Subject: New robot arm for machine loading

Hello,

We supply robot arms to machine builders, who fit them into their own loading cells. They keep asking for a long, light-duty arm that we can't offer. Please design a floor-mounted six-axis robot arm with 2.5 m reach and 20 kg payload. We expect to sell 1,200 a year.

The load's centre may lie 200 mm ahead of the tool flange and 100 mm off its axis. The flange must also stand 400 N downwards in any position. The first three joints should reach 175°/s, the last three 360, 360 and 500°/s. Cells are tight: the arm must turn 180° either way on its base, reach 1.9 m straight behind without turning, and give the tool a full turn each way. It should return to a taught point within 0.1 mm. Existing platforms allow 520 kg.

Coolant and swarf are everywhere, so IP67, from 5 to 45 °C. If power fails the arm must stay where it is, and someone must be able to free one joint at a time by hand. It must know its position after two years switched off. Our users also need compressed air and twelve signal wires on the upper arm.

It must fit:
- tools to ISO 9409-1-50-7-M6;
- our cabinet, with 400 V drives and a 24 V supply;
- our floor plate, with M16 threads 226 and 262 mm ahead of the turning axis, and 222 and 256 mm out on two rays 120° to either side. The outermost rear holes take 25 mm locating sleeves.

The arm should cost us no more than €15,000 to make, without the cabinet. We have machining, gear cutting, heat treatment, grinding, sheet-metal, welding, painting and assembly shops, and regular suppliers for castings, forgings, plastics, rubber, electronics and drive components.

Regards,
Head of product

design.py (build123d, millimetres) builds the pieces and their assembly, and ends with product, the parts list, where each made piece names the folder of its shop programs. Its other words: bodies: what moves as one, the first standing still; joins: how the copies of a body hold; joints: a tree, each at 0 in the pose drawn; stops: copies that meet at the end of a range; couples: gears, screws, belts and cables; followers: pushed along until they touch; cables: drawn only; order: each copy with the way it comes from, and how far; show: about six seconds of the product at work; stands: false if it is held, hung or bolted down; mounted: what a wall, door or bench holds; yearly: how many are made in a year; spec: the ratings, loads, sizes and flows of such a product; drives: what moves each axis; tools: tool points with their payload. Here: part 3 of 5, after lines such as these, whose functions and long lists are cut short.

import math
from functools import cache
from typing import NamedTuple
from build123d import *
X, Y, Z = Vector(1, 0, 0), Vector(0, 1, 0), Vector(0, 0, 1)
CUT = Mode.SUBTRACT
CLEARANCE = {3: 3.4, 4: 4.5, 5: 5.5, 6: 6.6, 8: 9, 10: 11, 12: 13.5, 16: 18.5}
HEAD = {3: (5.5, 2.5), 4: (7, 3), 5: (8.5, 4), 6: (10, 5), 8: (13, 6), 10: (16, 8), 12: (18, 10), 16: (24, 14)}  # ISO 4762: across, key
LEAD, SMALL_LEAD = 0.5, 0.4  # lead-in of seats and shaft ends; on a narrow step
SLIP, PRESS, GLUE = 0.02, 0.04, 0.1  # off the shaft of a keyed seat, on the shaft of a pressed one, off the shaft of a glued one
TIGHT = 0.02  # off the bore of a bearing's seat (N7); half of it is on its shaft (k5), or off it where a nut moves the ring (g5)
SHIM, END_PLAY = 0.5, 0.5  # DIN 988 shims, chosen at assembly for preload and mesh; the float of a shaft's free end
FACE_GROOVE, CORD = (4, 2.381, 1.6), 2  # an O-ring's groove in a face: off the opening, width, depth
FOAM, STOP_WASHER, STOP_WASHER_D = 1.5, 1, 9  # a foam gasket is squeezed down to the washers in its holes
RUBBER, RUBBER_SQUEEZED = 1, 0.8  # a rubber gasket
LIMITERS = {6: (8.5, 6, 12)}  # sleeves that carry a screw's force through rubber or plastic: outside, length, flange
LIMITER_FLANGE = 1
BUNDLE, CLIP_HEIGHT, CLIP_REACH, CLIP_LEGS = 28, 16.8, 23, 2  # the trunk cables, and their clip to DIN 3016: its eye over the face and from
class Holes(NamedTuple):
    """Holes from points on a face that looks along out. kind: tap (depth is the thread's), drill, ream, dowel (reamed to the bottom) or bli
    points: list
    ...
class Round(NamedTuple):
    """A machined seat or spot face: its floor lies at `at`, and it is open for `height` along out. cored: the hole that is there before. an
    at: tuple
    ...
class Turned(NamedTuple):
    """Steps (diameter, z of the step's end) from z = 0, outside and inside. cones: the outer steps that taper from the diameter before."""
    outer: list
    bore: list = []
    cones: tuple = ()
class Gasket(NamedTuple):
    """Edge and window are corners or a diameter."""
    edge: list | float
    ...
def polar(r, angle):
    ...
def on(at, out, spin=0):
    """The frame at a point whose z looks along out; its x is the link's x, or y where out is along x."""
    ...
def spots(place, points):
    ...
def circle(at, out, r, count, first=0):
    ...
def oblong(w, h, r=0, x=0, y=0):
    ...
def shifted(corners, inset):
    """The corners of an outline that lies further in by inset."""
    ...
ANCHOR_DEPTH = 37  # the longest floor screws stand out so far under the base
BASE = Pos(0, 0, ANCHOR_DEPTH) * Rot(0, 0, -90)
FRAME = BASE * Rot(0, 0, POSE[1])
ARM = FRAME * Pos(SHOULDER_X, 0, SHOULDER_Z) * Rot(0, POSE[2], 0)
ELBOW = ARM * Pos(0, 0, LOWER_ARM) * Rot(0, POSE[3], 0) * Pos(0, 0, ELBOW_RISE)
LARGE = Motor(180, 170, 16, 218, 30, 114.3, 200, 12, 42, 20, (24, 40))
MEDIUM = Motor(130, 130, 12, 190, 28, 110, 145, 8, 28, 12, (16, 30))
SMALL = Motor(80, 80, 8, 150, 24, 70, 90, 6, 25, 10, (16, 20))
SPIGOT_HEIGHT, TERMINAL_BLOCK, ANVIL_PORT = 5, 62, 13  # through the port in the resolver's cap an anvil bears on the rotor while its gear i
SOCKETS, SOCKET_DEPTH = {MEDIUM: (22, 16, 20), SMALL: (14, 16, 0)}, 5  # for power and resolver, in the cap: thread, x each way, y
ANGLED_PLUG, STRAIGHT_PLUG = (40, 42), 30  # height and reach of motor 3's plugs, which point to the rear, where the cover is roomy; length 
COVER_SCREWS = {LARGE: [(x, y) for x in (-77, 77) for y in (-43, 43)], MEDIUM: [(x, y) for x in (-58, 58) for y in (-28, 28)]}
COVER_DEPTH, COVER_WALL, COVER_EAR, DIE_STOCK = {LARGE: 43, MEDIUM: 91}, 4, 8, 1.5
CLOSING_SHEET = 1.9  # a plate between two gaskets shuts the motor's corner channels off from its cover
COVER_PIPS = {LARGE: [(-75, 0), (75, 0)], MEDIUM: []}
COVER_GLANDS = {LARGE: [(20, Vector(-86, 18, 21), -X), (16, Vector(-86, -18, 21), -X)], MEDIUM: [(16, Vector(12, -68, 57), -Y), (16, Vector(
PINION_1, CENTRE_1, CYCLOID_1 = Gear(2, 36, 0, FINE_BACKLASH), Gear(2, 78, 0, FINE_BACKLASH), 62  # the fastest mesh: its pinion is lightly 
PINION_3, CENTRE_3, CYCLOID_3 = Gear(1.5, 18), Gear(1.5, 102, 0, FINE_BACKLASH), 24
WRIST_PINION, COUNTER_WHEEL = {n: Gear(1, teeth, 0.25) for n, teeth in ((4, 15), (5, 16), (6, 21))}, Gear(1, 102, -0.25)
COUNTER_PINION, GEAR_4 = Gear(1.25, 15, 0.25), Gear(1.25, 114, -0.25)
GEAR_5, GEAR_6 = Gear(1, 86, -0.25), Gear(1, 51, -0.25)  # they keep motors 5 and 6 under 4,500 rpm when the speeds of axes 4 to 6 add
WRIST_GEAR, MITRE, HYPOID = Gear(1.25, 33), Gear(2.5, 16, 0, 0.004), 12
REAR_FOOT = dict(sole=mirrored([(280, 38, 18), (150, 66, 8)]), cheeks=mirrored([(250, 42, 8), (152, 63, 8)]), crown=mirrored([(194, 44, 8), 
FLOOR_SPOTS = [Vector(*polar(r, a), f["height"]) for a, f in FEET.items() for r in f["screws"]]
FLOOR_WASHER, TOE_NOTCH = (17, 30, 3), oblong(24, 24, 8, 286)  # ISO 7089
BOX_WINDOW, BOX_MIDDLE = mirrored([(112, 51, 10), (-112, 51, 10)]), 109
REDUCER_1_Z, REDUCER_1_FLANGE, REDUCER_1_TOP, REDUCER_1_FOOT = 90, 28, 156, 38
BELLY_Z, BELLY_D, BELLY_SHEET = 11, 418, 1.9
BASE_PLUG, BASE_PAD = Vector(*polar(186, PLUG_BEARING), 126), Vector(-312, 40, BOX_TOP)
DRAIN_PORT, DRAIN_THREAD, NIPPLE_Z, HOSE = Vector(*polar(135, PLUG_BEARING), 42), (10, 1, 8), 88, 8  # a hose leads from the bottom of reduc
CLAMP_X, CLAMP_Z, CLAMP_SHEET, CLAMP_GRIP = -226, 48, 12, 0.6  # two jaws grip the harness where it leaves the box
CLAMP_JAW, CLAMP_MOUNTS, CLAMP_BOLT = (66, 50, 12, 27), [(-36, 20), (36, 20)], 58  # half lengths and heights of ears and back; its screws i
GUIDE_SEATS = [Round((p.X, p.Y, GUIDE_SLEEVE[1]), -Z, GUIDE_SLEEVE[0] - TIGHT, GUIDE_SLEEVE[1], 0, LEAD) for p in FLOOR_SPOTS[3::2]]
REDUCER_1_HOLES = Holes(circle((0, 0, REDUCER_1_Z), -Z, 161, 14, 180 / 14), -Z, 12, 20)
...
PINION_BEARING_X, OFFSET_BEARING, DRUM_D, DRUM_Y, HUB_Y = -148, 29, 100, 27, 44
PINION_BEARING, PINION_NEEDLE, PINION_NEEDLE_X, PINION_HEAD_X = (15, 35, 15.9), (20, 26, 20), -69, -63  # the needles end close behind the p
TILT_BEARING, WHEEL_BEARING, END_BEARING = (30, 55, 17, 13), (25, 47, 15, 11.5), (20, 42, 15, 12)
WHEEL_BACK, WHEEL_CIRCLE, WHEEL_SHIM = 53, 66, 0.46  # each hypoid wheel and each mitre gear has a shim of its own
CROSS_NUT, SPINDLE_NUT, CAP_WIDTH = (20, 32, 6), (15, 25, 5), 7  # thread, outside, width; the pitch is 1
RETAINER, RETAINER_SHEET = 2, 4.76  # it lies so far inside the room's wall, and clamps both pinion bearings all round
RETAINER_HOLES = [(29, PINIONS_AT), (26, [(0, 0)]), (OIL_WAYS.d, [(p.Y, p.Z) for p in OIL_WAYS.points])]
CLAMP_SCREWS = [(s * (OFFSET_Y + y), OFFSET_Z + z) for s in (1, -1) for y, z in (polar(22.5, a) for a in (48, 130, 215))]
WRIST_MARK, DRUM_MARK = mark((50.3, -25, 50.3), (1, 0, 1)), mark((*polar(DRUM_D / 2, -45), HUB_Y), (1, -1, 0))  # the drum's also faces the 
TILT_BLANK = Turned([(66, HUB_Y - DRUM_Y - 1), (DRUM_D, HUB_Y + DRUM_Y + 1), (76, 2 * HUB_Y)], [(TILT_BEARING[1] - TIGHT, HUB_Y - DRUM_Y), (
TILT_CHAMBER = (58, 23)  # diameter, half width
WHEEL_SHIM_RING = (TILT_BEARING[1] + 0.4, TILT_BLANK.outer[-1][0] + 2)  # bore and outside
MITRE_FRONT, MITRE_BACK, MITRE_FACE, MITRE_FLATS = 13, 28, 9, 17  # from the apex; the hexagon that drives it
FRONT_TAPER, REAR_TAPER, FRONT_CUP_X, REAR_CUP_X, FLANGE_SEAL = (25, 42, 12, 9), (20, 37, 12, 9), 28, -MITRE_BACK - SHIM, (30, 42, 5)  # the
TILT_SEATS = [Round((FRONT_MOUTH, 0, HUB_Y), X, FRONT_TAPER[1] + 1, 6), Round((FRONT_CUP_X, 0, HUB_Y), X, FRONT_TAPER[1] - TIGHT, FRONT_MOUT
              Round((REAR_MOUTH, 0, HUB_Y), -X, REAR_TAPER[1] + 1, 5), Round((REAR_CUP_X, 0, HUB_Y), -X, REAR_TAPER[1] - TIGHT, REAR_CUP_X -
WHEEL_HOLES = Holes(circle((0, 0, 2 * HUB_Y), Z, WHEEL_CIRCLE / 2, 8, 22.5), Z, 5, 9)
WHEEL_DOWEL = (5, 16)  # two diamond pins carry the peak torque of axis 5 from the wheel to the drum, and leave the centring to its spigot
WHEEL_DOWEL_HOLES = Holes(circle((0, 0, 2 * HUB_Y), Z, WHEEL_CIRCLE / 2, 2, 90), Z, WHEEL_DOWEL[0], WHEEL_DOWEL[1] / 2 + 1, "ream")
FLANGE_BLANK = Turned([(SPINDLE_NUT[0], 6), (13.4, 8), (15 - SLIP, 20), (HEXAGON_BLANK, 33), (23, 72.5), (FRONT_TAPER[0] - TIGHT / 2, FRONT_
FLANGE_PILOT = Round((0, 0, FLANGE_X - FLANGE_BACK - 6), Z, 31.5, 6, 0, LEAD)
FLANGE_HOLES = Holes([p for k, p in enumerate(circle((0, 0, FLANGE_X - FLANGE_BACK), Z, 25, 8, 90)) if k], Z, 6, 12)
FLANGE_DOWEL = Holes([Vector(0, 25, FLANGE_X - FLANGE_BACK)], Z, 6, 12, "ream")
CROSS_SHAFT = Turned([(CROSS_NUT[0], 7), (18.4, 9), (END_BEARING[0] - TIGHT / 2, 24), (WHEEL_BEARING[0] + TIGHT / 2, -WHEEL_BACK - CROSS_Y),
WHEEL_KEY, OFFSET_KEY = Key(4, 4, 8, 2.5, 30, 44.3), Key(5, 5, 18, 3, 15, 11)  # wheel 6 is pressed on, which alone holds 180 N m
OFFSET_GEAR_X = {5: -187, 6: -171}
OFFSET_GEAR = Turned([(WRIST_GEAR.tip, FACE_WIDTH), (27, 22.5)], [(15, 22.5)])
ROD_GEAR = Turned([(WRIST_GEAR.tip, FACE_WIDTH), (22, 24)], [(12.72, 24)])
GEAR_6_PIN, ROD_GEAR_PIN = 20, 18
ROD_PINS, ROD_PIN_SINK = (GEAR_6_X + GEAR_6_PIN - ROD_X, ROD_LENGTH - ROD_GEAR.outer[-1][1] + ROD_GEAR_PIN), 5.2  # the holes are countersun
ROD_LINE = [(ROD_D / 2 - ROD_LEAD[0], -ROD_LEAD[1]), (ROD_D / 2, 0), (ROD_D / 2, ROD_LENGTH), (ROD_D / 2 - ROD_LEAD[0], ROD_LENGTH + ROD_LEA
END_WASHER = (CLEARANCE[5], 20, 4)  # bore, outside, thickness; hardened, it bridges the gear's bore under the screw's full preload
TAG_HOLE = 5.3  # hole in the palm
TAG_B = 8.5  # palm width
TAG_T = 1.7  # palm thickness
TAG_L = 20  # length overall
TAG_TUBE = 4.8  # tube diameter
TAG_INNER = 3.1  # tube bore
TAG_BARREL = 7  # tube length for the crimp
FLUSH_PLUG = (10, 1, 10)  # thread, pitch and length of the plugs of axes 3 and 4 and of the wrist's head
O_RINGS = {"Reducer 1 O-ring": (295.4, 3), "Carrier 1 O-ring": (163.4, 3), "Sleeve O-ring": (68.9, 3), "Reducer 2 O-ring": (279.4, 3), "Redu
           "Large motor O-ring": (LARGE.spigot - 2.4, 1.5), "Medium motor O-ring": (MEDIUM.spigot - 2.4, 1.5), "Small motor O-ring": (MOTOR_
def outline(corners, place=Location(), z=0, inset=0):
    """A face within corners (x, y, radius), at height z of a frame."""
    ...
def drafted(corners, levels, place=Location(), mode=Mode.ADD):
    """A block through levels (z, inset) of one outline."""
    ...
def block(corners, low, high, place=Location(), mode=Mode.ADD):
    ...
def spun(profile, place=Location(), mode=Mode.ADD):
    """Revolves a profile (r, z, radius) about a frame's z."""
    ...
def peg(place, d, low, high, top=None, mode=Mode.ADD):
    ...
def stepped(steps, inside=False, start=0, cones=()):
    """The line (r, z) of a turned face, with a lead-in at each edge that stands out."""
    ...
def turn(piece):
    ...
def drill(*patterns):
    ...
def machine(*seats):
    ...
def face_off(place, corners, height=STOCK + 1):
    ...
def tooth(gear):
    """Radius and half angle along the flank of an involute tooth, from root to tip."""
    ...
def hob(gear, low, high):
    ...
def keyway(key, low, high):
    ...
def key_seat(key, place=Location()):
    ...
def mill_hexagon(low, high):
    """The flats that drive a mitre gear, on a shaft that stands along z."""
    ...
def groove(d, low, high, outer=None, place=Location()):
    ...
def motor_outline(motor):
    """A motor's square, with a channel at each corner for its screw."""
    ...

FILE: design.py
def cover_outline(motor):
    half = motor.body / 2
    return [(*tuple(spots(Rot(0, 0, a), [p])[0])[:2], 8) for a in (0, 90, 180, 270) for p in ((half, 0.68 * half), (0.68 * half, half))]


@cache
def motor_cover_body(motor, inset=0):
    depth = COVER_DEPTH[motor] - inset
    with BuildPart() as body:
        drafted(cover_outline(motor), [(-DIE_STOCK - bool(inset), inset), (depth - 2, inset + 0.03 * depth), (depth, inset + 0.03 * depth + 2)])
        for x, y in COVER_SCREWS[motor]:
            drafted(oblong(30, 11, 5, 9.5), [(-4 if inset else COVER_EAR, -inset), (depth + 1, -inset - 0.025 * depth)], Pos(x, y) * Rot(0, 0, 0 if x > 0 else 180), CUT)
    return body.part


def gland_holes(motor):
    return [Holes([at], out, d, 12, pitch=1.5) for d, at, out in COVER_GLANDS[motor]]


def gland_spots(motor):
    return [Round(h.points[0] - h.out, h.out, h.d + 7, 3) for h in gland_holes(motor)]


@cache
def motor_cover_casting(motor):
    (_, a, out), (_, b, _) = COVER_GLANDS[motor]
    with BuildPart() as cover:
        add(motor_cover_body(motor))
        for at in COVER_PIPS[motor]:
            peg(Pos(*at, COVER_DEPTH[motor]), 9, -1, 1.5, 7)
        middle = (a + b) / 2 - out * 3
        drafted(oblong(8, 60, 2.5), [(-DIE_STOCK, 0), (middle.Z + 16, 0.02 * middle.Z)], Pos(middle.X, middle.Y) * Rot(0, 0, 0 if out.X else 90))
        add(motor_cover_body(motor, COVER_WALL), mode=CUT)
    return cover.part


def cover_holes(motor):
    return Holes([Vector(*p, 0) for p in COVER_SCREWS[motor]], -Z, CLEARANCE[5], COVER_EAR + 1, "drill")


def motor_cover(motor):
    with BuildPart() as cover:
        add(motor_cover_casting(motor))
        face_off(on((0, 0, 0), -Z), oblong(200, 200))
        machine(*gland_spots(motor))
        drill(cover_holes(motor), *gland_holes(motor))
    return cover.part


def make_motor_1_cover():
    return motor_cover(MEDIUM)


def make_motor_2_cover():
    return motor_cover(LARGE)


# Turned pieces and gears


def plain(piece):
    with BuildPart() as part:
        turn(piece)
    return part.part


def pinion(piece, gear):
    with BuildPart() as part:
        turn(piece)
        hob(gear, piece.outer[-2][1], piece.outer[-1][1])
    return part.part


def keyed_gear(piece, gear, key):
    with BuildPart() as part:
        turn(piece)
        hob(gear, 0, piece.outer[0][1])
        keyway(key, 0, piece.outer[-1][1])
    return part.part


def cross_hole(d, z):
    return Holes([Vector(d / 2, 0, z)], X, ROD_PIN, d + 1, "drill")


def pinned_gear(piece, gear, z):
    with BuildPart() as part:
        turn(piece)
        hob(gear, 0, FACE_WIDTH)
        drill(cross_hole(piece.outer[-1][0], z))
    return part.part


def make_cable_sleeve():
    return plain(SLEEVE)


def make_stop_pin():
    with BuildPart() as pin:
        turn(STOP_PIN)
        drill(PIN_EYE)
    return pin.part


def make_pinion_1():
    return pinion(PINION_1_BLANK, PINION_1)


def make_pinion_3():
    return pinion(PINION_3_BLANK, PINION_3)


def make_pinion_4():
    return pinion(WRIST_PINIONS[4], WRIST_PINION[4])


def make_pinion_5():
    return pinion(WRIST_PINIONS[5], WRIST_PINION[5])


def make_pinion_6():
    return pinion(WRIST_PINIONS[6], WRIST_PINION[6])


def make_gear_4():
    return keyed_gear(GEAR_4_BLANK, GEAR_4, GEAR_4_KEY)


def make_gear_5():
    return keyed_gear(GEAR_5_BLANK, GEAR_5, GEAR_5_KEY)


def make_gear_6():
    return pinned_gear(GEAR_6_BLANK, GEAR_6, GEAR_6_PIN)


def make_counter_wheel():
    return keyed_gear(COUNTER_WHEEL_BLANK, COUNTER_WHEEL, COUNTER_KEY)


def make_offset_gear():
    return keyed_gear(OFFSET_GEAR, WRIST_GEAR, OFFSET_KEY)


def make_rod_gear():
    return pinned_gear(ROD_GEAR, WRIST_GEAR, ROD_GEAR_PIN)


def make_countershaft():
    with BuildPart() as shaft:
        turn(COUNTER_SHAFT)
        hob(COUNTER_PINION, COUNTER_SHAFT.outer[1][1], COUNTER_SHAFT.outer[2][1])
        groove(*COUNTER_GROOVE)
        key_seat(COUNTER_KEY)
    return shaft.part


def make_rear_stub():
    with BuildPart() as stub:
        turn(REAR_STUB)
        groove(*STUB_GROOVE)
        key_seat(GEAR_5_KEY)
    return stub.part


def make_front_stub():
    with BuildPart() as stub:
        turn(FRONT_STUB)
        hob(WRIST_GEAR, FRONT_STUB.outer[2][1], FRONT_STUB.outer[3][1])
    return stub.part


def make_drive_tube():
    with BuildPart() as tube:
        spun([(DRIVE_TUBE.outer[0][0] / 2, 0), (DRIVE_TUBE.outer[0][0] / 2, DRIVE_TUBE_LENGTH), *stepped(DRIVE_TUBE.bore, True)[::-1]])
    return tube.part


def make_drive_rod():
    with BuildPart() as rod:
        spun([(0, ROD_LINE[0][1]), *ROD_LINE, (0, ROD_LINE[-1][1])])
        for z in ROD_PINS:
            drill(cross_hole(ROD_D, z))
            for out in (X, -X):
                peg(on(out * ROD_D / 2 + Z * z, out), ROD_PIN - 1, (ROD_PIN - 1 - ROD_PIN_SINK) / 2, 0, ROD_PIN_SINK, CUT)
    return rod.part


def make_end_washer():
    bore, outside, thickness = END_WASHER
    return ring(bore, outside, 0, thickness)


def make_tilt_housing():
    with BuildPart() as drum:
        turn(TILT_BLANK)
        groove(TILT_CHAMBER[0], HUB_Y - TILT_CHAMBER[1], HUB_Y + TILT_CHAMBER[1], 40)
        machine(*TILT_SEATS)
        drill(WHEEL_HOLES, WHEEL_DOWEL_HOLES, DRUM_MARK)
    return drum.part


def make_tool_flange():
    with BuildPart() as flange:
        turn(FLANGE_BLANK)
        mill_hexagon(FLANGE_BLANK.outer[2][1], FLANGE_BLANK.outer[3][1])
        machine(FLANGE_PILOT)
        drill(FLANGE_HOLES, FLANGE_DOWEL)
    return flange.part


def make_cross_shaft():
    with BuildPart() as shaft:
        turn(CROSS_SHAFT)
        mill_hexagon(CROSS_SHAFT.outer[-2][1], CROSS_SHAFT.outer[-1][1])
        key_seat(WHEEL_KEY)
    return shaft.part


# Sheet and rubber


def punch(points, d, thickness):
    with BuildSketch() as holes:
        with Locations(*points):
            Circle(d / 2)
    extrude(holes.sketch, thickness, mode=CUT)


def make_belly_plate():
    with BuildPart() as plate:
        peg(Location(), BELLY_D, 0, BELLY_SHEET)
        punch([(p.X, p.Y) for p in BELLY_HOLES.points], CLEARANCE[5], BELLY_SHEET)
    return plate.part


def plate_holes():
    """Diameter and places of the connector plate's round holes."""
    at = lambda middle, points: [(middle[0] + x, middle[1] + y) for x, y in points]
    return [(CLEARANCE[5], [*PLATE_SCREWS, EARTH_STUD]), (CLEARANCE[4], POWER_SCREWS), (SIGNAL_THREAD + PANEL_PLAY, [SIGNAL_SOCKET, SUPPLY_SOCKET]), (BATTERY_THREAD + PANEL_PLAY, [BATTERY_AT]), (BUTTON_THREAD + PANEL_PLAY, at(BRAKE_BOARD_AT, BUTTONS)),
            (CLEARANCE[3], at(BRAKE_BOARD_AT, BRAKE_BOARD_HOLES) + at(MEASURING_BOARD_AT, MEASURING_BOARD_HOLES))]


def make_connector_plate():
    t = PLATE_SHEET
    with BuildPart() as plate:
        block([(PLATE_LOW, 0), (PLATE_HIGH + t, 0, 2 * t), (PLATE_HIGH + t, VISOR), (PLATE_HIGH, VISOR), (PLATE_HIGH, t, t), (PLATE_LOW, t)], -PLATE_WIDTH / 2, PLATE_WIDTH / 2, on((0, 0, 0), X))
        for d, points in plate_holes():
            punch(points, d, t)
        block(oblong(*POWER_CUTOUT, 3, *POWER_SOCKET), 0, t, mode=CUT)
    return plate.part


def guard_holes():
    """For the buttons, and for the screws of the brake board's standoffs."""
    return [Holes([Vector(*p, GUARD[2]) for p in points], Z, d, GUARD[2] + 1, "drill") for points, d in ((BUTTONS, GUARD_HOLE), (BRAKE_BOARD_HOLES, CLEARANCE[3]))]


def make_button_guard():
    """It keeps a boot, a cable or a hand at the power plug from releasing a brake."""
    with BuildPart() as guard:
        block(oblong(*GUARD[:2]), 0, GUARD[2])
        drill(*guard_holes())
    return guard.part


def make_entry_plate():
    with BuildPart() as plate:
        block(ENTRY_PLATE, 0, ENTRY_SHEET)
        punch(ENTRY_SCREWS, CLEARANCE[5], ENTRY_SHEET)
        for x, y, d in ENTRY_SOCKETS:
            punch([(x, y)], d + PANEL_PLAY, ENTRY_SHEET)
    return plate.part


def make_pinion_retainer():
    with BuildPart() as plate:
        block(shifted(WRIST_ROOM, RETAINER), 0, RETAINER_SHEET)
        for d, points in (*RETAINER_HOLES, (CLEARANCE[5], CLAMP_SCREWS)):
            punch(points, d, RETAINER_SHEET)
    return plate.part


def make_wheel_5_shim():
    """One of a set of thicknesses."""
    with BuildPart() as shim:
        peg(Location(), WHEEL_SHIM_RING[1], 0, WHEEL_SHIM)
        punch([(0, 0)], WHEEL_SHIM_RING[0], WHEEL_SHIM)
        punch([(p.X, p.Y) for p in WHEEL_HOLES.points + WHEEL_DOWEL_HOLES.points], CLEARANCE[5], WHEEL_SHIM)
    return shim.part


def make_cable_guide():
    with BuildPart() as plate:
        block(GUIDE_PLATE, 0, GUIDE_SHEET)
        punch(GUIDE_SCREWS, CLEARANCE[6], GUIDE_SHEET)
    return plate.part


def jaw_outline():
    """One jaw of the cable clamp, from the middle of the cables."""
    ear, back, low, high = CLAMP_JAW
    with BuildSketch() as jaw:
        add(outline([(ear, CLAMP_GRIP / 2, 0), (ear, low, 0), (back, low, 2), (back, high, 4), (-back, high, 4), (-back, low, 2), (-ear, low, 0), (-ear, CLAMP_GRIP / 2, 0)]))
        for name, (lane, _, _) in BIGHTS.items():
            with Locations((lane, 0)):
                Circle(HARNESS[name] / 2, mode=CUT)
    return jaw.sketch


def jaw_holes():
    """For the bolts that close the clamp, and for the screws that hold it to the base."""
    return [Holes([Vector(x, CLAMP_JAW[2], CLAMP_SHEET / 2) for x in (-CLAMP_BOLT, CLAMP_BOLT)], Y, CLEARANCE[5], CLAMP_JAW[2], "drill"), Holes([Vector(*p, CLAMP_SHEET) for p in CLAMP_MOUNTS], Z, LIMITERS[6][0] - 0.1, CLAMP_SHEET + 1, "drill")]


def make_cable_clamp():
    face = jaw_outline()
    with BuildPart() as jaw:
        extrude(face, CLAMP_SHEET, Z)
        drill(*jaw_holes())
    return jaw.part


def blade_place():
    """The frame of the cable bracket's blade, beyond its bend."""
    axis = BRACKET_SHEET + BRACKET_RADIUS
    return Pos(0, 0, axis) * Rot(0, BRACKET_BEND, 0) * Pos(0, 0, -axis)


def make_cable_bracket():
    with BuildPart() as bracket:
        block(BRACKET_LEG, 0, BRACKET_SHEET)
        punch([(y, 0) for y, _ in POSTS], CLEARANCE[6], BRACKET_SHEET)
        revolve(outline(oblong(2 * NECK_HALF, BRACKET_SHEET, 0, 0, BRACKET_SHEET / 2), on((0, 0, 0), X)), Axis((0, 0, BRACKET_SHEET + BRACKET_RADIUS), Y), BRACKET_BEND)
        block(BRACKET_BLADE, 0, BRACKET_SHEET, blade_place())
        for eye in BRACKET_EYES:
            peg(blade_place() * Pos(*eye), CLEARANCE[6], 0, BRACKET_SHEET, mode=CUT)
    return bracket.part


def buffer(corners, height, screw):
    sleeve, seat, _ = LIMITERS[screw]
    with BuildPart() as part:
        drafted(corners, [(0, 0), (height - 2.5, 0.04 * height), (height, 0.04 * height + 2.5)])
        spun([(0, 0), (sleeve / 2 - 0.15, 0), (sleeve / 2 - 0.15, seat), (screw + 1, seat), (screw + 1.4, height), (0, height)], mode=CUT)
    return part.part


def damper(size):
    sleeve, _, flange = LIMITERS[6]
    share = 1 - 3 / size.height
    with BuildPart() as part:
        loft([outline(size.corners(size.lean * t), z=size.height * t, inset=inset) for t, inset in ((0, 0), (share, 0.6), (1, 3))], ruled=True)
        drafted(oblong(30, flange + 1, 6, DAMPER_SCREW + flange / 2 + 0.5 - 15), [(DAMPER_GRIP, 0), (size.height + 1, -0.4)], mode=CUT)
        peg(Pos(DAMPER_SCREW, 0), sleeve - 0.3, 0, DAMPER_GRIP, mode=CUT)
    return part.part


def make_damper():
    return damper(DAMPER_2)


def make_elbow_damper():
    return damper(DAMPER_3)


def make_pad():
    return buffer(PAD, PAD_HEIGHT, 6)


def make_frame_buffer():
    return buffer(BUFFER, PAD_HEIGHT, 6)


def make_cable_bush():
    """It shuts the top of the sleeve, and grips each cable, which goes in through a slit that closes as the bush is pressed home."""
    r, length = SLEEVE.bore[0][0] / 2, BUSH_FLANGE + BUSH_LENGTH
    with BuildPart() as bush:
        spun([(0, 0), (r + 4, 0), (r + 4, BUSH_FLANGE), (r + BUSH_GRIP, BUSH_FLANGE), (r + BUSH_GRIP / 2, length - 2), (r - 1, length), (0, length)])
        for name, d in HARNESS.items():
            peg(Pos(*polar(HARNESS_CIRCLE, -HARNESS_ANGLES[name])), d - BUSH_GRIP, 0, length, d - BUSH_GRIP / 2, CUT)
            drafted(oblong(20, BUSH_SLIT, 0, HARNESS_CIRCLE + 10), [(0, 0), (length, -0.2)], Rot(0, 0, -HARNESS_ANGLES[name]), CUT)
    return bush.part


# Gaskets

HOOD_EDGE = [*LOWER_LOBE[0][1][:3], (LOWER_LOBE[0][1][3][0], -82, 6), *UPPER_LOBE[0][1][2:]]
HOOD_WINDOW = shifted([(min(x, 369), y, r) for x, y, r in HOOD_EDGE], RIM_WIDTH + 1)
WASHER_HOLE = STOP_WASHER_D - 0.2  # the foam keeps its washers

GASKETS = {"Belly gasket": Gasket(BELLY_D - 2, 372, WASHER_HOLE, [(p.X, p.Y) for p in BELLY_HOLES.points], FOAM),
           "Connector gasket": Gasket(oblong(PLATE_WIDTH - 4, 136, 6), BOX_WINDOW, WASHER_HOLE, PLATE_SCREWS, FOAM),
           "Entry gasket": Gasket(shifted(ENTRY_PLATE, -0.5), ENTRY_WINDOW, WASHER_HOLE, ENTRY_SCREWS, FOAM),
           "Elbow gasket": Gasket(HOOD_EDGE, HOOD_WINDOW, LIMITERS[6][0] - 0.2, [p[:2] for p in HOOD_SCREWS], HOOD_FOAM),
           **{f"Motor {n} gasket": Gasket(cover_outline(motor), motor.body - 30, CLEARANCE[5], COVER_SCREWS[motor], RUBBER) for n, motor in ((1, MEDIUM), (2, LARGE))}}


def gasket(name, sheet=0):
    """With sheet, a plate of the gasket's shape."""
    edge, window, hole, holes, thickness = GASKETS[name]
    thickness = sheet or thickness
    with BuildPart() as part:
        for line, mode in ((edge, Mode.ADD), (window, CUT)):
            if isinstance(line, list):
                block(line, 0, thickness, mode=mode)
            else:
                peg(Location(), line, 0, thickness, mode=mode)
        punch(holes, hole, thickness)
    return part.part


def make_belly_gasket():
    return gasket("Belly gasket")


def make_connector_gasket():
    return gasket("Connector gasket")


def make_entry_gasket():
    return gasket("Entry gasket")


def make_elbow_gasket():
    return gasket("Elbow gasket")


def make_motor_1_gasket():
    return gasket("Motor 1 gasket")


def make_motor_2_gasket():
    return gasket("Motor 2 gasket")


def make_motor_1_plate():
    return gasket("Motor 1 gasket", CLOSING_SHEET)


def make_motor_2_plate():
    return gasket("Motor 2 gasket", CLOSING_SHEET)


# Boards


def board(size, holes):
    with BuildPart() as part:
        block(oblong(*size), 0, BOARD_THICKNESS)
        punch(holes, 3.2, BOARD_THICKNESS)
    return part.part


def make_brake_board():
    return board(BRAKE_BOARD, BRAKE_BOARD_HOLES)


def make_measuring_board():
    return board(MEASURING_BOARD, MEASURING_BOARD_HOLES)


# Bought: motors. z = 0 is the mounting face, and the shaft points down


def motor_rooms(motor):
    """Radius of the stator, the rotor and the bearings, and the heights at which stator and brake begin and end."""
    stator, start = round(0.4 * motor.body), motor.foot + 16
    return stator, round(0.58 * stator), motor.shaft / 2 + 10, start, round(0.7 * motor.length), round(0.7 * motor.length) + 4, motor.length - 18


def socket_at(motor, side):
    """The mouth of the power (side 1) or resolver socket."""
    _, x, y = SOCKETS[motor]
    return Vector(side * x, y, motor.length + motor.cap)


def motor_case(motor):
    stator, _, bearing, start, _, _, back = motor_rooms(motor)
    cap, neck = round(0.31 * motor.body), motor.shaft / 2 + 0.5
    with BuildPart() as case:
        block(oblong(motor.flange, motor.flange, round(0.14 * motor.flange)), 0, motor.foot)
        block(motor_outline(motor), motor.foot, motor.length)
        spun([(0, -SPIGOT_HEIGHT), (motor.spigot / 2 - 0.6, -SPIGOT_HEIGHT), (motor.spigot / 2 - 0.01, -4.4), (motor.spigot / 2 - 0.01, 0), (0, 0)])
        if motor is not SMALL:
            groove(motor.spigot - 2.4, -3.6, -1.4, motor.spigot + 2)
        peg(Location(), 2 * cap, motor.length, motor.length + motor.cap)
        for side in range(4):
            for rib in (-0.235, -0.2, -0.165, 0.165, 0.2, 0.235):
                block(oblong(4, 0.018 * motor.body, 0, motor.body / 2, rib * motor.body), motor.foot + 4, 0.75 * motor.length, Rot(0, 0, 90 * side), CUT)
        spun([(motor.body / 2 - 1.5, 0.76 * motor.length), (motor.body, 0.76 * motor.length), (motor.body, 0.76 * motor.length + 1), (motor.body / 2 - 1.5, 0.76 * motor.length + 1)], mode=CUT)
        spun([(0, -6), (neck, -6), (neck, 2), (bearing, 2), (bearing, 14), (bearing - 3, 14), (bearing - 3, 16), (stator, 16), (stator, back), (bearing - 3, back), (bearing - 3, back + 2), (bearing, back + 2), (bearing, back + 14),
              (bearing - 3, back + 14), (bearing - 3, motor.length), (cap - 3, motor.length), (cap - 3, motor.length + motor.cap - 8), (0, motor.length + motor.cap - 8)], mode=CUT)
        peg(Location(), ANVIL_PORT, motor.length, motor.length + motor.cap, mode=CUT)
        if motor is LARGE:
            block(oblong(10, 56, 2, 5 - TERMINAL_BLOCK), motor.length, motor.length + motor.cap + 2)
            for head in (on((side * motor.body / 2, y, 0.83 * motor.length), X * side) for side in (1, -1) for y in (-45, 45)):  # screws of the end shield
                peg(head, 9, 0, 1.5, 8)
                block([polar(2.3, 60 * k) for k in range(6)], -1, 1.5, head, CUT)
        else:
            for side in (1, -1):
                peg(Pos(socket_at(motor, side)), SOCKETS[motor][0], -SOCKET_DEPTH - 1, 0, mode=CUT)
        drill(Holes(circle((0, 0, motor.foot), Z, motor.circle / 2, 4, 45), Z, CLEARANCE[motor.screw], motor.foot, "drill"))
        drill(*([Holes([Vector(*p, motor.length) for p in COVER_SCREWS[motor]], Z, 5, 12, "blind")] if motor in COVER_SCREWS else []))
    return case.part


def ring(bore, outside, low, high):
    with BuildPart() as part:
        spun([(bore / 2, low), (outside / 2, low), (outside / 2, high), (bore / 2, high)])
    return part.part


def motor_stator(motor):
    stator, rotor, _, start, end, _, _ = motor_rooms(motor)
    with BuildPart() as part:
        spun([(rotor + 3, start - 6, 3), (stator - 4, start - 6, 3), (stator - 4, start + 4), (stator, start + 4), (stator, end - 10), (stator - 4, end - 10), (stator - 4, end, 3), (rotor + 3, end, 3),
              (rotor + 3, end - 10), (rotor + 0.6, end - 10), (rotor + 0.6, start + 4), (rotor + 3, start + 4)])
    return part.part


def motor_rotor(motor):
    _, rotor, _, start, end, _, back = motor_rooms(motor)
    r, (socket, deep) = motor.shaft / 2, motor.socket
    with BuildPart() as part:
        spun([(socket / 2, -motor.stub), (r, -motor.stub), (r, 14.05), (r + 2, 14.05), (r + 2, start + 4), (rotor, start + 4), (rotor, end - 10), (r + 2, end - 10), (r + 2, back + 1.95), (r, back + 1.95), (r, motor.length - 2),
              (6, motor.length - 2), (6, motor.length + 14), (0, motor.length + 14), (0, deep - motor.stub), (socket / 2, deep - motor.stub)])
    return part.part


def motor_brake(motor):
    stator, _, _, _, _, low, high = motor_rooms(motor)
    with BuildPart() as part:
        spun([(motor.shaft / 2 + 2.3, low), (stator - 3, low), (stator - 3, low + 3), (stator - 8, low + 3), (stator - 8, low + 6), (stator, low + 6), (stator, high), (motor.shaft / 2 + 2.3, high)])
    return part.part


def motor_resolver(motor):
    return ring(12.6, 2 * round(0.31 * motor.body) - 6, motor.length, motor.length + 13)


def motor_bearing(motor):
    return ring(motor.shaft + 0.04, motor.shaft + 20, 0, 12)


MOTOR_PARTS = dict(case=motor_case, stator=motor_stator, rotor=motor_rotor, brake=motor_brake, resolver=motor_resolver, bearing=motor_bearing)


@cache
def motor_part(motor, part):
    return MOTOR_PARTS[part](motor)


# Bought: cycloidal reducers, drawn along z where they stand on their axis; cranks, discs and pins are part of the carrier


def make_reducer_1_case():
    z, low = REDUCER_1_Z, REDUCER_1_Z - REDUCER_1_FLANGE
    with BuildPart() as case:
        spun([(124, 42), (146, 42), (150, 46), (150, low), (173, low), (173, z), (149.98, z), (149.98, z + 9), (149, z + 10), (124, z + 10), (124, z - 4), (112.5, z - 4), (112.5, 56), (124, 56)])
        groove(O_RINGS["Reducer 1 O-ring"][0], z + 3, z + 7, 304)
        drill(Holes([DRAIN_PORT], -Z, DRAIN_THREAD[0], DRAIN_THREAD[2] + 2, "blind"))
        drill(Holes([Vector(p.X, p.Y, low) for p in REDUCER_1_HOLES.points], -Z, CLEARANCE[12], REDUCER_1_FLANGE, "drill"))
    return case.part


def make_reducer_1_carrier():
    top = REDUCER_1_TOP
    with BuildPart() as carrier:
        spun([(35.5, REDUCER_1_FOOT), (116, REDUCER_1_FOOT), (116, 41.9), (112, 41.9), (112, 100.1), (114, 100.1), (114, 108), (112, 110), (112, top), (83.98, top), (83.98, top + 9), (83, top + 10), (47, top + 10), (47, 130), (42.05, 130), (42.05, 100), (47, 100), (47, 58), (35.5, 58), (35, 57.5), (35, REDUCER_1_FOOT + 0.5)])
        groove(68, SLEEVE_SEAL_Z - 2, SLEEVE_SEAL_Z + 2, SLEEVE.outer[1][0] + 4.6)
        groove(O_RINGS["Carrier 1 O-ring"][0], top + 3, top + 7, 170)
        low = [Vector(p.X, p.Y, REDUCER_1_FOOT) for p in CARRIER_1_HOLES.points]
        drill(Holes(low, -Z, CLEARANCE[12], top - REDUCER_1_FOOT, "drill"))
        machine(*(Round(p + Z * 16, -Z, 20, 16) for p in low))
    return carrier.part


def make_reducer_1_centre_gear():
    with BuildPart() as gear:
        spun([(36, 60), (45, 60), (45, 99.9), (42, 99.9), (42, 130.1), (45, 130.1), (45, CENTRE_1_Z), (CENTRE_1.tip / 2, CENTRE_1_Z), (CENTRE_1.tip / 2, CENTRE_1_Z + 20), (36, CENTRE_1_Z + 20)])
        hob(CENTRE_1, CENTRE_1_Z, CENTRE_1_Z + 20)
    return gear.part


def make_reducer_2_case():
    y, low = REDUCER_2_Y, REDUCER_2_Y - REDUCER_2_FLANGE
    with BuildPart() as case:
        spun([(128, -96), (140, -96), (142, -94), (142, low), (162, low), (162, y), (141.98, y), (141.98, y + 12), (141, y + 13), (128, y + 13), (128, -18), (116.5, -18), (116.5, -80), (128, -80)])
        groove(O_RINGS["Reducer 2 O-ring"][0], y + 3, y + 7, 288)
        drill(Holes(circle((0, 0, low), -Z, 152.5, 16, 11.25), -Z, CLEARANCE[12], REDUCER_2_FLANGE, "drill"))
    return case.part


def carrier_2_threads():
    return Holes(circle((0, 0, HUB_2_Y - 4), -Z, 100, 12, 15), -Z, 16, 30, "blind")


def make_reducer_2_carrier():
    with BuildPart() as carrier:
        spun([(0, HUB_2_Y - 4), (121, HUB_2_Y - 4), (121.98, HUB_2_Y - 3), (121.98, -96.1), (116, -96.1), (116, -1.9), (120, -1.9), (120, 3), (18.5, 3), (18.5, -50), (0, -50)])
        drill(carrier_2_threads())
    return carrier.part


def make_reducer_2_input_gear():
    face, shank = MOTOR_2_Y - LARGE.stub, (LARGE.socket[0] + 1.5 * TIGHT) / 2
    with BuildPart() as gear:
        spun([(0, -45), (18, -45), (18, face), (shank, face), (shank, face + 37.5), (shank - 0.5, face + 38), (0, face + 38)])
    return gear.part


def make_reducer_3_case():
    y = REDUCER_3_Y
    screws = circle((0, 0, -122), -Z, 100, 12, 15)
    with BuildPart() as case:
        spun([(88, -122), (109, -122), (110, -121), (110, y), (85.98, y), (85.98, y + 6), (85.5, y + 6.5), (82, y + 6.5), (82, y - 1), (88, y - 1), (88, y - 13), (78.5, y - 13), (78.5, -110), (88, -110)])
        groove(O_RINGS["Reducer 3 O-ring"][0], y + 2, y + 4.8, 174)
        drill(Holes(screws, -Z, CLEARANCE[8], y + 122, "drill"))
        machine(*(Round(p + Z * 12, -Z, 14.5, 12) for p in screws))
    return case.part


def carrier_3_threads():
    return Holes(circle((0, 0, HUB_3_Y - 4), -Z, 67, 10, 0), -Z, 12, 24, "blind")


def make_reducer_3_carrier():
    with BuildPart() as carrier:
        spun([(0, HUB_3_Y - 4), (84, HUB_3_Y - 4), (84.98, HUB_3_Y - 3), (84.98, -122.1), (78, -122.1), (78, REDUCER_3_Y - 0.9), (81, REDUCER_3_Y - 0.9), (81, -53), (25.05, -53), (25.05, -94), (29, -94), (29, -100), (0, -100)])
        drill(carrier_3_threads())
    return carrier.part


def make_reducer_3_centre_gear():
    with BuildPart() as gear:
        spun([(15, -99.9), (28.5, -99.9), (28.5, -94.1), (25, -94.1), (25, -52), (CENTRE_3.tip / 2, -52), (CENTRE_3.tip / 2, -38), (15, -38)])
        hob(CENTRE_3, -52, -38)
    return gear.part


# Bought: wrist gears; the hypoid teeth are drawn as their cones


def hypoid_wheel(outside, bore, shim):
    """Its shim lies on z = 0, toward the wrist centre; the toothed rim stands out from there."""
    with BuildPart() as wheel:
        spun([(bore / 2, shim), (40, shim), (41, -2.5), (outside / 2, -0.6), (outside / 2, WHEEL_BACK - HUB_Y), (bore / 2, WHEEL_BACK - HUB_Y)])
    return wheel.part


def make_hypoid_wheel_5():
    with BuildPart() as wheel:
        add(hypoid_wheel(106, 52, WHEEL_SHIM))
        spun([(26, WHEEL_SHIM), (26, -2.5), (TILT_BEARING[1] / 2 - 0.03, -2.5), (TILT_BEARING[1] / 2 - 0.03, WHEEL_SHIM)])
        for holes, d in ((WHEEL_HOLES, CLEARANCE[5]), (WHEEL_DOWEL_HOLES, WHEEL_DOWEL[0])):
            drill(Holes([Vector(p.X, p.Y, WHEEL_BACK - HUB_Y) for p in holes.points], Z, d, WHEEL_BACK - HUB_Y, "drill"))
    return wheel.part


def make_hypoid_wheel_6():
    with BuildPart() as wheel:
        add(hypoid_wheel(104, TILT_BEARING[0] - PRESS, SHIM))
        keyway(WHEEL_KEY, -1, 10)
    return wheel.part


def hypoid_pinion(axis):
    """z = 0 is the end that takes the spur gear."""
    end = OFFSET_GEAR_X[axis] + 0.5
    collar, head, stem = PINION_BEARING_X + PINION_BEARING[2] + SHIM - end, PINION_HEAD_X - end, PINION_NEEDLE[0] / 2
    with BuildPart() as shaft:
        spun([(0, 0), (7, 0), (7.5, 0.5), (7.5, collar), (stem, collar), (stem, head - 1), (8.6, head), (7, -52 - end), (5, -38 - end), (0, -38 - end)])
        key_seat(OFFSET_KEY)
        drill(Holes([Vector(0, 0, 0)], -Z, 5, 13, "blind"))
    return shaft.part


def mitre_gear(hub=0):
    """The apex is at the origin, and the teeth are cut to it. hub: the length that stands in a bearing."""
    cone, twin = MITRE.radius * math.sqrt(2), MITRE._replace(teeth=MITRE.teeth * math.sqrt(2))
    flank = [(r * math.cos(math.radians(a)) - twin.radius, r * math.sin(math.radians(a))) for r, a in tooth(twin)]
    back = lambda out, side, f: Vector(MITRE.radius + out * math.sqrt(0.5), side, MITRE.radius - out * math.sqrt(0.5)) * f
    root, small, seat = back(flank[0][0], 0, 1), (cone - MITRE_FACE) / cone, (REAR_TAPER[0] + TIGHT / 2) / 2
    ends = [Wire.make_polygon([back(out, way * side, f) for way in (-1, 1) for out, side in [(flank[0][0] - 0.8, flank[0][1]), *flank][::-way]]) for f in (small + 0.01, 0.99)]
    tail = [(seat, MITRE_BACK), (seat, MITRE_BACK + hub - LEAD), (seat - LEAD, MITRE_BACK + hub)] if hub else []
    with BuildPart() as gear:
        spun([(7.5, MITRE_FRONT), (11.6, MITRE_FRONT), (11.6, root.Z * small), (root.X * small, root.Z * small), (root.X, root.Z), (14, 25), (14, MITRE_BACK), *tail, (7.5, MITRE_BACK + hub)])
        one = Solid.make_loft(ends, ruled=True)
        add([one.moved(Rot(0, 0, 360 * k / MITRE.teeth)) for k in range(MITRE.teeth)])
        hex_socket(MITRE_FLATS, 0, MITRE_BACK - 2 * bool(hub))
    return gear.part


# Bought: bearings, seals and fasteners


@cache
def ball_ring(size, outer):
    bore, outside, width = size[:3]
    split = bore + (outside - bore) / 3
    return ring(split + 0.04, outside, 0, width) if outer else ring(bore, split, 0, width)


@cache
def taper_ring(size, outer):
    """The cup's back lies on z = 0, the cone's back on z = width."""
    bore, outside, width, cup = size
    low, slope = 0.28 * bore + 0.22 * outside + 1.5, math.tan(math.radians(16))
    with BuildPart() as part:
        if outer:
            spun([(low + 0.04, 0), (outside / 2 - 0.5, 0), (outside / 2, 0.5), (outside / 2, cup), (low + 0.04 + cup * slope, cup)])
        else:
            spun([(bore / 2, 0), (bore / 2 + 2, 0), (bore / 2 + 2, 1), (low + slope, 1), (low + cup * slope, cup), (bore / 2 + 5, width - 1), (bore / 2 + 5, width), (bore / 2 + 0.5, width), (bore / 2, width - 0.5)])
    return part.part


@cache
def shaft_seal(bore, outside, width):
    r, rim = bore / 2, outside / 2
    with BuildPart() as seal:
        spun([(r + 0.8, 0), (rim, 0), (rim, width), (rim - 1.5, width), (rim - 1.5, 1.5), (r + 2.2, 1.5), (r + 2.2, width - 1), (r + 0.6, width - 1), (r - 0.15, width - 2), (r + 0.8, 2)])
    return seal.part


@cache
def o_ring(bore, cord):
    with BuildPart() as part:
        Torus((bore + cord) / 2, cord / 2)
    return part.part


def hex_socket(flats, low, high):
    block([polar(flats / math.sqrt(3), 60 * k) for k in range(6)], low, high, mode=CUT)


@cache
def cap_screw(d, length):
    head, key = HEAD[d]
    with BuildPart() as screw:
        spun([(0, -length), (0.45 * d, -length), (d / 2, 0.05 * d - length), (d / 2, 0), (head / 2, 0), (head / 2, 0.9 * d), (head / 2 - 0.1 * d, d), (0, d)])
        hex_socket(key, 0.45 * d, d)
    return screw.part


@cache
def screw_plug(d, length=12):
    with BuildPart() as plug:
        spun([(0, -length), (d / 2, -length), (d / 2, 0), (d / 2 + 2.5, 0), (d / 2 + 2.5, 3), (d / 2 + 2, 3.5), (0, 3.5)])
        hex_socket(d / 2, -4, 4)
    return plug.part


@cache
def parallel_key(key):
    with BuildPart() as part:
        with BuildSketch():
            SlotOverall(key.length, key.width)
        extrude(amount=key.height)
    return part.part


@cache
def circlip(groove_d, low, high):
    with BuildPart() as clip:
        add(ring(groove_d, groove_d + 6, 0.1, high - low))
        block(oblong(groove_d, 2, 0, -groove_d / 2), 0, 2, mode=CUT)
    return clip.part


@cache
def dowel(d, length):
    with BuildPart() as pin:
        turn(Turned([(d, length)]))
    return pin.part


@cache
def diamond_pin(d, length):
    """A shank to press in, a grinding relief, and a head that bears along y only and so forgives the distance to its mate."""
    with BuildPart() as pin:
        turn(Turned([(d + TIGHT, length / 2 - 2), (d - 0.6, length / 2 - 1), (d - TIGHT / 2, length)]))
        for angle in (0, 180):
            block([(d / 8, -d / 2), (d, -d / 2), (d, d / 2), (d / 8, d / 2), (0.4 * d, 0)], length / 2 - 1, length, Rot(0, 0, angle), CUT)
    return pin.part


@cache
def hexagon(flats, length, thread):
    with BuildPart() as post:
        block([polar(flats / math.sqrt(3), 60 * k) for k in range(6)], 0, length)
        peg(Location(), thread, 0, length, mode=CUT)
    return post.part


def make_bracket_post():
    with BuildPart() as post:
        block([polar(10 / math.sqrt(3), 60 * k) for k in range(6)], 0, POST_LENGTH)
        peg(Location(), 6, -10, 0)
        peg(Location(), 6, POST_LENGTH - 14, POST_LENGTH, mode=CUT)
    return post.part


def limiter(screw, length=0):
    outside, usual, flange = LIMITERS[screw]
    length = length or usual
    with BuildPart() as sleeve:
        add([ring(screw + 1, outside, 0, length), ring(screw + 1, flange, length, length + LIMITER_FLANGE)])
    return sleeve.part


def make_flush_plug():
    d, pitch, length = FLUSH_PLUG
    with BuildPart() as plug:
        peg(Location(), d, -length, 0)
        chamfer(plug.edges().filter_by(GeomType.CIRCLE), 0.6 * pitch)
        with BuildSketch():
            RegularPolygon(d / 4, 6, major_radius=False)
        extrude(amount=-length / 2, mode=CUT)
    return plug.part


def make_cable_clip():
    """Its screw is at the origin, and the bundle runs along y; band and lining are one piece."""
    eye = on((CLIP_REACH, 0, CLIP_HEIGHT), Y)
    with BuildPart() as clip:
        peg(eye, 2 * CLIP_HEIGHT - 0.2, -7.5, 7.5)
        block([(-7.5, -7.4, 6), (CLIP_REACH, -7.4, 0), (CLIP_REACH, 7.4, 0), (-7.5, 7.4, 6)], 0, CLIP_LEGS)
        peg(eye, BUNDLE, -8, 8, mode=CUT)
        punch([(0, 0)], 6.4, CLIP_LEGS)
    return clip.part


def make_earth_tag():
    end = TAG_L - TAG_B / 2
    with BuildPart() as lug:
        with BuildSketch():
            Circle(TAG_B / 2)
            with Locations((TAG_B / 4, 0)):
                Rectangle(TAG_B / 2 + 0.2, TAG_B)
            Circle(TAG_HOLE / 2, mode=Mode.SUBTRACT)
        extrude(amount=TAG_T)
        with BuildSketch(Plane.YZ.offset(TAG_B / 2)):  # the flat palm opens into the tube
            with Locations((0, TAG_T / 2)):
                RectangleRounded(TAG_B, TAG_T, 0.2 * TAG_T)
        with BuildSketch(Plane.YZ.offset(end - TAG_BARREL)):
            with Locations((0, TAG_TUBE / 2)):
                RectangleRounded(TAG_TUBE, TAG_TUBE, TAG_TUBE / 2 - 0.02)  # as good as round
        loft()
        with BuildSketch(Plane.YZ.offset(end - TAG_BARREL)):
            with Locations((0, TAG_TUBE / 2)):
                Circle(TAG_TUBE / 2)
        extrude(amount=TAG_BARREL)
        with BuildSketch(Plane.YZ.offset(end)):
            with Locations((0, TAG_TUBE / 2)):
                Circle(TAG_INNER / 2)
        extrude(amount=-TAG_BARREL, mode=Mode.SUBTRACT)
        with Locations((end - TAG_BARREL + 1.3, 0, TAG_TUBE)):
            Cylinder(0.8, TAG_TUBE, mode=Mode.SUBTRACT)  # to see that the wire is home
    return lug.part


def lock_nut(thread, outside, width):
    with BuildPart() as nut:
        add(ring(thread, outside, 0, width))
        for k in range(4):
            block(oblong(0.3 * (outside - thread), 3 + thread / 16, 0, outside / 2), 0, width, Rot(0, 0, 90 * k), CUT)
    return nut.part


def sealing_cap(d):
    """Its closed side is z = 0."""
    with BuildPart() as cap:
        spun([(0, 0), (d / 2, 0), (d / 2, CAP_WIDTH), (d / 2 - 1.5, CAP_WIDTH), (d / 2 - 1.5, 1.5), (0, 1.5)])
    return cap.part


@cache
def cable_gland(d, cable):
    with BuildPart() as gland:
        block([polar((d + 2) / math.sqrt(3), 60 * k) for k in range(6)], 0, 4)
        spun([(0, -8), (d / 2, -8), (d / 2, 14), (d / 2 - 2, 19), (0, 19)])
        block([polar((d + 2) / math.sqrt(3), 60 * k) for k in range(6)], 8, 14)
        peg(Location(), cable, -8, 19, mode=CUT)
    return gland.part


@cache
def panel_socket(d, height, sheet):
    """A round panel socket; the panel's outer face is z = 0."""
    r = d / 2
    with BuildPart() as socket:
        spun([(0, -sheet - SOCKET_TAIL), (r, -sheet - SOCKET_TAIL), (r, 0), (r + 3, 0), (r + 3, 3), (r, 3), (r, height - 8), (r + 1.5, height - 8), (r + 1.5, height - 1), (r, height), (2, height), (2, height + 2), (0, height + 2)])
    return socket.part


@cache
def panel_nut(d):
    with BuildPart() as nut:
        add(ring(d, d + 4, 0, 3))
        for k in range(4):
            block(oblong(1.6, 2.5, 0, d / 2 + 2), 0, 3, Rot(0, 0, 45 + 90 * k), CUT)
    return nut.part


def make_drain_elbow():
    d, _, length = DRAIN_THREAD
    with BuildPart() as elbow:
        peg(Location(), d, -length, 0)
        block([polar(14 / math.sqrt(3), 60 * k + 30) for k in range(6)], 0, 14)
        peg(on((0, 0, 8), X), HOSE + 3, 0, 16)
        peg(Location(), HOSE - 3, -length, 10, mode=CUT)
        peg(on((0, 0, 8), X), HOSE - 3, 0, 16, mode=CUT)
    return elbow.part


def make_drain_nipple():
    with BuildPart() as nipple:
        peg(Location(), BASE_PLUG_HOLE.d, -12, 0)
        block([polar(14 / math.sqrt(3), 60 * k) for k in range(6)], 0, 12)
        peg(Location(), HOSE - 3, -12, 12, mode=CUT)
    return nipple.part


def make_harness_plug():
    """No contacts: the trunks' cores and hose run through it unbroken, in potting compound. The leads' own plugs pass its hole and nut."""
    with BuildPart() as plug:
        peg(Location(), ENTRY_SOCKETS[0][2], -ENTRY_SHEET - SOCKET_TAIL, 0)
        drafted(oblong(36, 38, 5), [(0, 0), (31, 0), (35, 3)])
        peg(on((-10, 0, PLUG_ENTRY), -X), BUNDLE + 3, 0, 14)
    return plug.part


def make_angled_plug():
    """Its coupling ring draws it into the socket; the lead leaves along y."""
    d, (height, reach) = SOCKETS[MEDIUM][0], ANGLED_PLUG
    with BuildPart() as plug:
        spun([(0, -SOCKET_DEPTH), (d / 2, -SOCKET_DEPTH), (d / 2, 0), (d / 2 + 2, 0), (d / 2 + 2, 14), (d / 2, 14), (d / 2, height, d / 2 - 2), (0, height)])
        spun([(0, 0), (d / 2 - 1, 0), (d / 2 - 1, reach - 6), (d / 2 - 4, reach), (0, reach)], on((0, 0, height - d / 2), Y))
    return plug.part


def make_straight_plug():
    r = SOCKETS[SMALL][0] / 2
    with BuildPart() as plug:
        spun([(0, -SOCKET_DEPTH), (r, -SOCKET_DEPTH), (r, 0), (r + 1.5, 0), (r + 1.5, 12), (r, 12), (r, STRAIGHT_PLUG - 5), (r - 2, STRAIGHT_PLUG), (0, STRAIGHT_PLUG)])
    return plug.part


def make_power_socket():
    with BuildPart() as socket:
        block(oblong(*POWER_FLANGE, 4), 0, 4)
        block(oblong(POWER_CUTOUT[0] - 0.6, POWER_CUTOUT[1] - 0.6, 3), -PLATE_SHEET - SOCKET_BACK, 0)
        drafted(oblong(93, POWER_FLANGE[1], 4), [(4, 0), (POWER_HEIGHT, 1)])
        block(oblong(84, 34, 3), POWER_HEIGHT - 16, POWER_HEIGHT, mode=CUT)
        punch([(x - POWER_SOCKET[0], y - POWER_SOCKET[1]) for x, y in POWER_SCREWS], CLEARANCE[4], 4)
    return socket.part


def make_brake_button():
    with BuildPart() as button:
        spun([(0, -PLATE_SHEET - BRAKE_BOARD_GAP), (6, -PLATE_SHEET - BRAKE_BOARD_GAP), (6, 0), (8, 0), (8, 3), (5, 3), (5, 5, 1.5), (0, 5)])
    return button.part


def make_battery():
    """A panel holder, whose cap unscrews from outside."""
    with BuildPart() as battery:
        add(panel_socket(BATTERY_THREAD, 14, PLATE_SHEET))
        peg(Location(), BATTERY_THREAD - 2, -PLATE_SHEET - BATTERY_LENGTH, 0)
    return battery.part


def make_release_sign():
    with BuildPart() as sign:
        block(oblong(*RELEASE_SIGN[:2], 3), 0, RELEASE_SIGN[2])
    return sign.part


def face_o_ring(opening):
    with BuildPart() as cord:
        path = outline(opening, z=FACE_GROOVE[2] / 2, inset=-FACE_GROOVE[0]).outer_wire()
        sweep(Face(Wire.make_circle(CORD / 2, Plane(path @ 0, z_dir=path % 0))), path)
    return cord.part


# Where each copy sits, and the body that it moves with

PLACES = {}


def fit(name, body, *places):
    PLACES.setdefault(name, []).extend((body, place) for place in places)


def each(*names):
    return [copy for name in names for copy in ([f"{name}-{k + 1}" for k in range(len(PLACES[name]))] if name in PLACES else [name])]


def placed(name, piece):
    return [place * piece for _, place in PLACES[name]]


SCREWS = {}


def screw(name, d, length, body, link, holes, grip):
    """Cap screws whose heads stand off the mouths of these holes by grip."""
    SCREWS[name] = (d, length)
    fit(name, body, *(link * on(p + holes.out * grip, holes.out) for p in holes.points))


def at_x(link, x, y=0, z=0, spin=0):
    return link * on((x, y, z), X, spin)


def limited(name, d, length, body, link, holes):
    """Screws in their compression limiters."""
    fit(f"Limiter M{d}", body, *(link * on(p, holes.out) for p in holes.points))
    screw(name, d, length, body, link, holes, LIMITERS[d][1] + LIMITER_FLANGE)


def sealed(name, length, body, link, holes, sheet):
    """The screws of a plate on a foam gasket, with the washers that they draw it onto."""
    fit("Stop washer", body, *(link * on(p, holes.out) for p in holes.points))
    screw(name, holes.d, length, body, link, holes, STOP_WASHER + sheet)


def bearing(name, fixed, turning, place):
    fit(f"{name} outer ring", fixed, place)
    fit(f"{name} inner ring", turning, place)


MOTORS = {1: (MEDIUM, "Medium", "frame", FRAME * on(MOTOR_1_AT, Z, 180)), 2: (LARGE, "Large", "frame", FRAME * on(SHOULDER + Y * MOTOR_2_Y, Y)), 3: (MEDIUM, "Medium", "elbow", ELBOW * on(MOTOR_3_AT, Y, 90)),
          **{n: (SMALL, "Small", "elbow", ELBOW * on((MOTOR_X, *at), -X)) for n, at in WRIST_MOTORS.items()}}
MOTOR_COPIES = {}
for n, (motor, size, body, place) in MOTORS.items():
    before = {part: len(PLACES.get(f"{size} motor {part}", [])) for part in (*MOTOR_PARTS, "O-ring")}
    for part in ("case", "stator", "brake", "resolver"):
        fit(f"{size} motor {part}", body, place)
    fit(f"{size} motor rotor", f"rotor {n}", place)
    fit(f"{size} motor bearing", body, place * Pos(0, 0, 2), place * Pos(0, 0, motor.length - 16))
    fit(f"{size} motor O-ring", body, place * Pos(0, 0, -(FACE_GROOVE[2] if motor is SMALL else SPIGOT_HEIGHT) / 2))
    MOTOR_COPIES[n] = {part: each(f"{size} motor {part}")[count:] for part, count in before.items()}
    if body == "elbow":
        fit("Angled plug" if motor is MEDIUM else "Straight plug", body, *(place * Pos(socket_at(motor, side)) for side in (1, -1)))

# Base
PANEL = BASE * PLATE * Pos(0, 0, STOP_WASHER)
BRAKE_PLACE, MEASURING_PLACE = PANEL * Pos(*BRAKE_BOARD_AT, -BRAKE_BOARD_GAP - BOARD_THICKNESS), PANEL * Pos(*MEASURING_BOARD_AT, -MEASURING_BOARD_GAP) * Rot(0, 180, 0)
fit("Base", "base", BASE)
fit("Floor washer", "base", *(BASE * Pos(p) for p in FLOOR_SPOTS))
screw("Floor screw", 16, 60, "base", BASE, Holes(FLOOR_SPOTS[:2], Z, 16, 0), FLOOR_WASHER[2])
screw("Rear floor screw", 16, FLOOR_WASHER[2] + REAR_FOOT["height"] + ANCHOR_DEPTH, "base", BASE, Holes(FLOOR_SPOTS[2:], Z, 16, 0), FLOOR_WASHER[2])  # 25 of thread are left under a guide sleeve
FLOOR_SCREWS = ["Floor screw", "Rear floor screw"]
fit("Guide sleeve", "base", *(BASE * on(seat.at, -Z) for seat in GUIDE_SEATS))
fit("Belly gasket", "base", BASE * Pos(0, 0, BELLY_Z - FOAM))
fit("Belly plate", "base", BASE * Pos(0, 0, BELLY_Z - STOP_WASHER - BELLY_SHEET))
sealed("Belly screw", 10, "base", BASE, BELLY_HOLES, BELLY_SHEET)
fit("Connector gasket", "base", BASE * PLATE)
fit("Connector plate", "base", PANEL)

sealed("Plate screw", 10, "base", BASE, PLATE_HOLES, PLATE_SHEET)
fit("Power socket", "base", PANEL * Pos(*POWER_SOCKET, PLATE_SHEET))
screw("Socket screw", 4, 12, "base", PANEL, Holes([Vector(*p) for p in POWER_SCREWS], Z, 4, 0), PLATE_SHEET + 4)
fit("Socket nut", "base", *(PANEL * on(p, -Z) for p in POWER_SCREWS))
fit("Signal socket", "base", PANEL * Pos(*SIGNAL_SOCKET, PLATE_SHEET))
fit("Supply socket", "base", PANEL * Pos(*SUPPLY_SOCKET, PLATE_SHEET))
fit("Brake button", "base", *(PANEL * Pos(*BRAKE_BOARD_AT, PLATE_SHEET) * Pos(*p) for p in BUTTONS))
fit(f"Panel nut M{SIGNAL_THREAD}", "base", PANEL * on(SIGNAL_SOCKET, -Z), PANEL * on(SUPPLY_SOCKET, -Z))
fit(f"Panel nut M{BUTTON_THREAD}", "base", *(PANEL * Pos(*BRAKE_BOARD_AT) * on(p, -Z) for p in BUTTONS))
fit("Brake board", "base", BRAKE_PLACE)
fit("Measuring board", "base", MEASURING_PLACE)
GUARD_PLACE = PANEL * Pos(*BRAKE_BOARD_AT, PLATE_SHEET)
fit("Button guard", "base", GUARD_PLACE)
fit("Release sign", "base", PANEL * Pos(*RELEASE_SIGN_AT, PLATE_SHEET))
screw("Guard screw", 3, 20, "base", GUARD_PLACE, guard_holes()[1], 0)
screw("Standoff screw", 3, 8, "base", PANEL * Pos(*MEASURING_BOARD_AT), Holes([Vector(*p) for p in MEASURING_BOARD_HOLES], Z, 3, 0), PLATE_SHEET)
for name, middle, holes, gap in (("Short standoff", BRAKE_BOARD_AT, BRAKE_BOARD_HOLES, BRAKE_BOARD_GAP), ("Long standoff", MEASURING_BOARD_AT, MEASURING_BOARD_HOLES, MEASURING_BOARD_GAP)):
    points = [Vector(*middle) + Vector(*p) for p in holes]
    fit(name, "base", *(PANEL * on(p, -Z) for p in points))
    screw("Board screw", 3, 8, "base", PANEL, Holes(points, -Z, 3, 0), gap + BOARD_THICKNESS)
fit("Battery", "base", PANEL * Pos(*BATTERY_AT, PLATE_SHEET))
fit(f"Panel nut M{BATTERY_THREAD}", "base", PANEL * on(BATTERY_AT, -Z))
EARTH = PANEL * on(EARTH_STUD, -Z, 90)
screw("Earth screw", 5, 12, "base", PANEL, Holes([Vector(*EARTH_STUD)], Z, 5, 0), PLATE_SHEET)
fit("Earth nut", "base", EARTH * Pos(0, 0, EARTH_WASHER + TAG_T) * Rot(0, 0, 30))
BASE_EARTH, ARM_EARTH = BASE * on(BASE_EARTH_HOLE.points[0], -X, 90), ARM * on(ARM_EARTH_HOLE.points[0], -Y)  # on spots that are left bare
for body, place in (("base", EARTH), ("base", BASE_EARTH), ("lower arm", ARM_EARTH)):
    fit("Earth washer", body, place)
    fit("Earth tag", body, place * Pos(0, 0, EARTH_WASHER))
for body, link, holes in (("base", BASE, BASE_EARTH_HOLE), ("lower arm", ARM, ARM_EARTH_HOLE)):
    screw("Earth screw", 5, 12, body, link, holes, EARTH_WASHER + TAG_T)
JAW = BASE * on((CLAMP_X - CLAMP_SHEET, 0, CLAMP_Z), X)
fit("Cable clamp", "base", JAW, JAW * Pos(0, 0, CLAMP_SHEET) * Rot(180, 0, 0))
fit("Jaw limiter", "base", *(BASE * on(p, -X) for p in JAW_HOLES.points))
screw("Jaw screw", 6, 25, "base", BASE, JAW_HOLES, CLAMP_SHEET + LIMITER_FLANGE)
screw("Jaw bolt", 5, 30, "base", JAW, jaw_holes()[0], 0)
fit("Jaw nut", "base", *(JAW * on((p.X, -p.Y, p.Z), -Y) for p in jaw_holes()[0].points))
DRAIN = BASE * on(DRAIN_PORT, -Z, -math.degrees(math.atan2(DRAIN_PORT.Y, DRAIN_PORT.X)))
NIPPLE = BASE * on((BASE_PLUG.X, BASE_PLUG.Y, NIPPLE_Z), -Z)
fit("Drain elbow", "base", DRAIN)
fit("Drain nipple", "base", NIPPLE)
fit("Base plug", "base", BASE * Pos(BASE_PLUG))
fit("Pad", "base", BASE * Pos(BASE_PAD))
limited("Pad screw", 6, 16, "base", BASE, BASE_PAD_HOLE)

# Axis 1
fit("Reducer 1 case", "base", BASE)
fit("Reducer 1 bearing", "base", BASE * Pos(0, 0, 42), BASE * Pos(0, 0, REDUCER_1_Z - 4))
fit("Reducer 1 carrier", "frame", FRAME)
fit("Reducer 1 centre gear", "centre gear 1", FRAME)
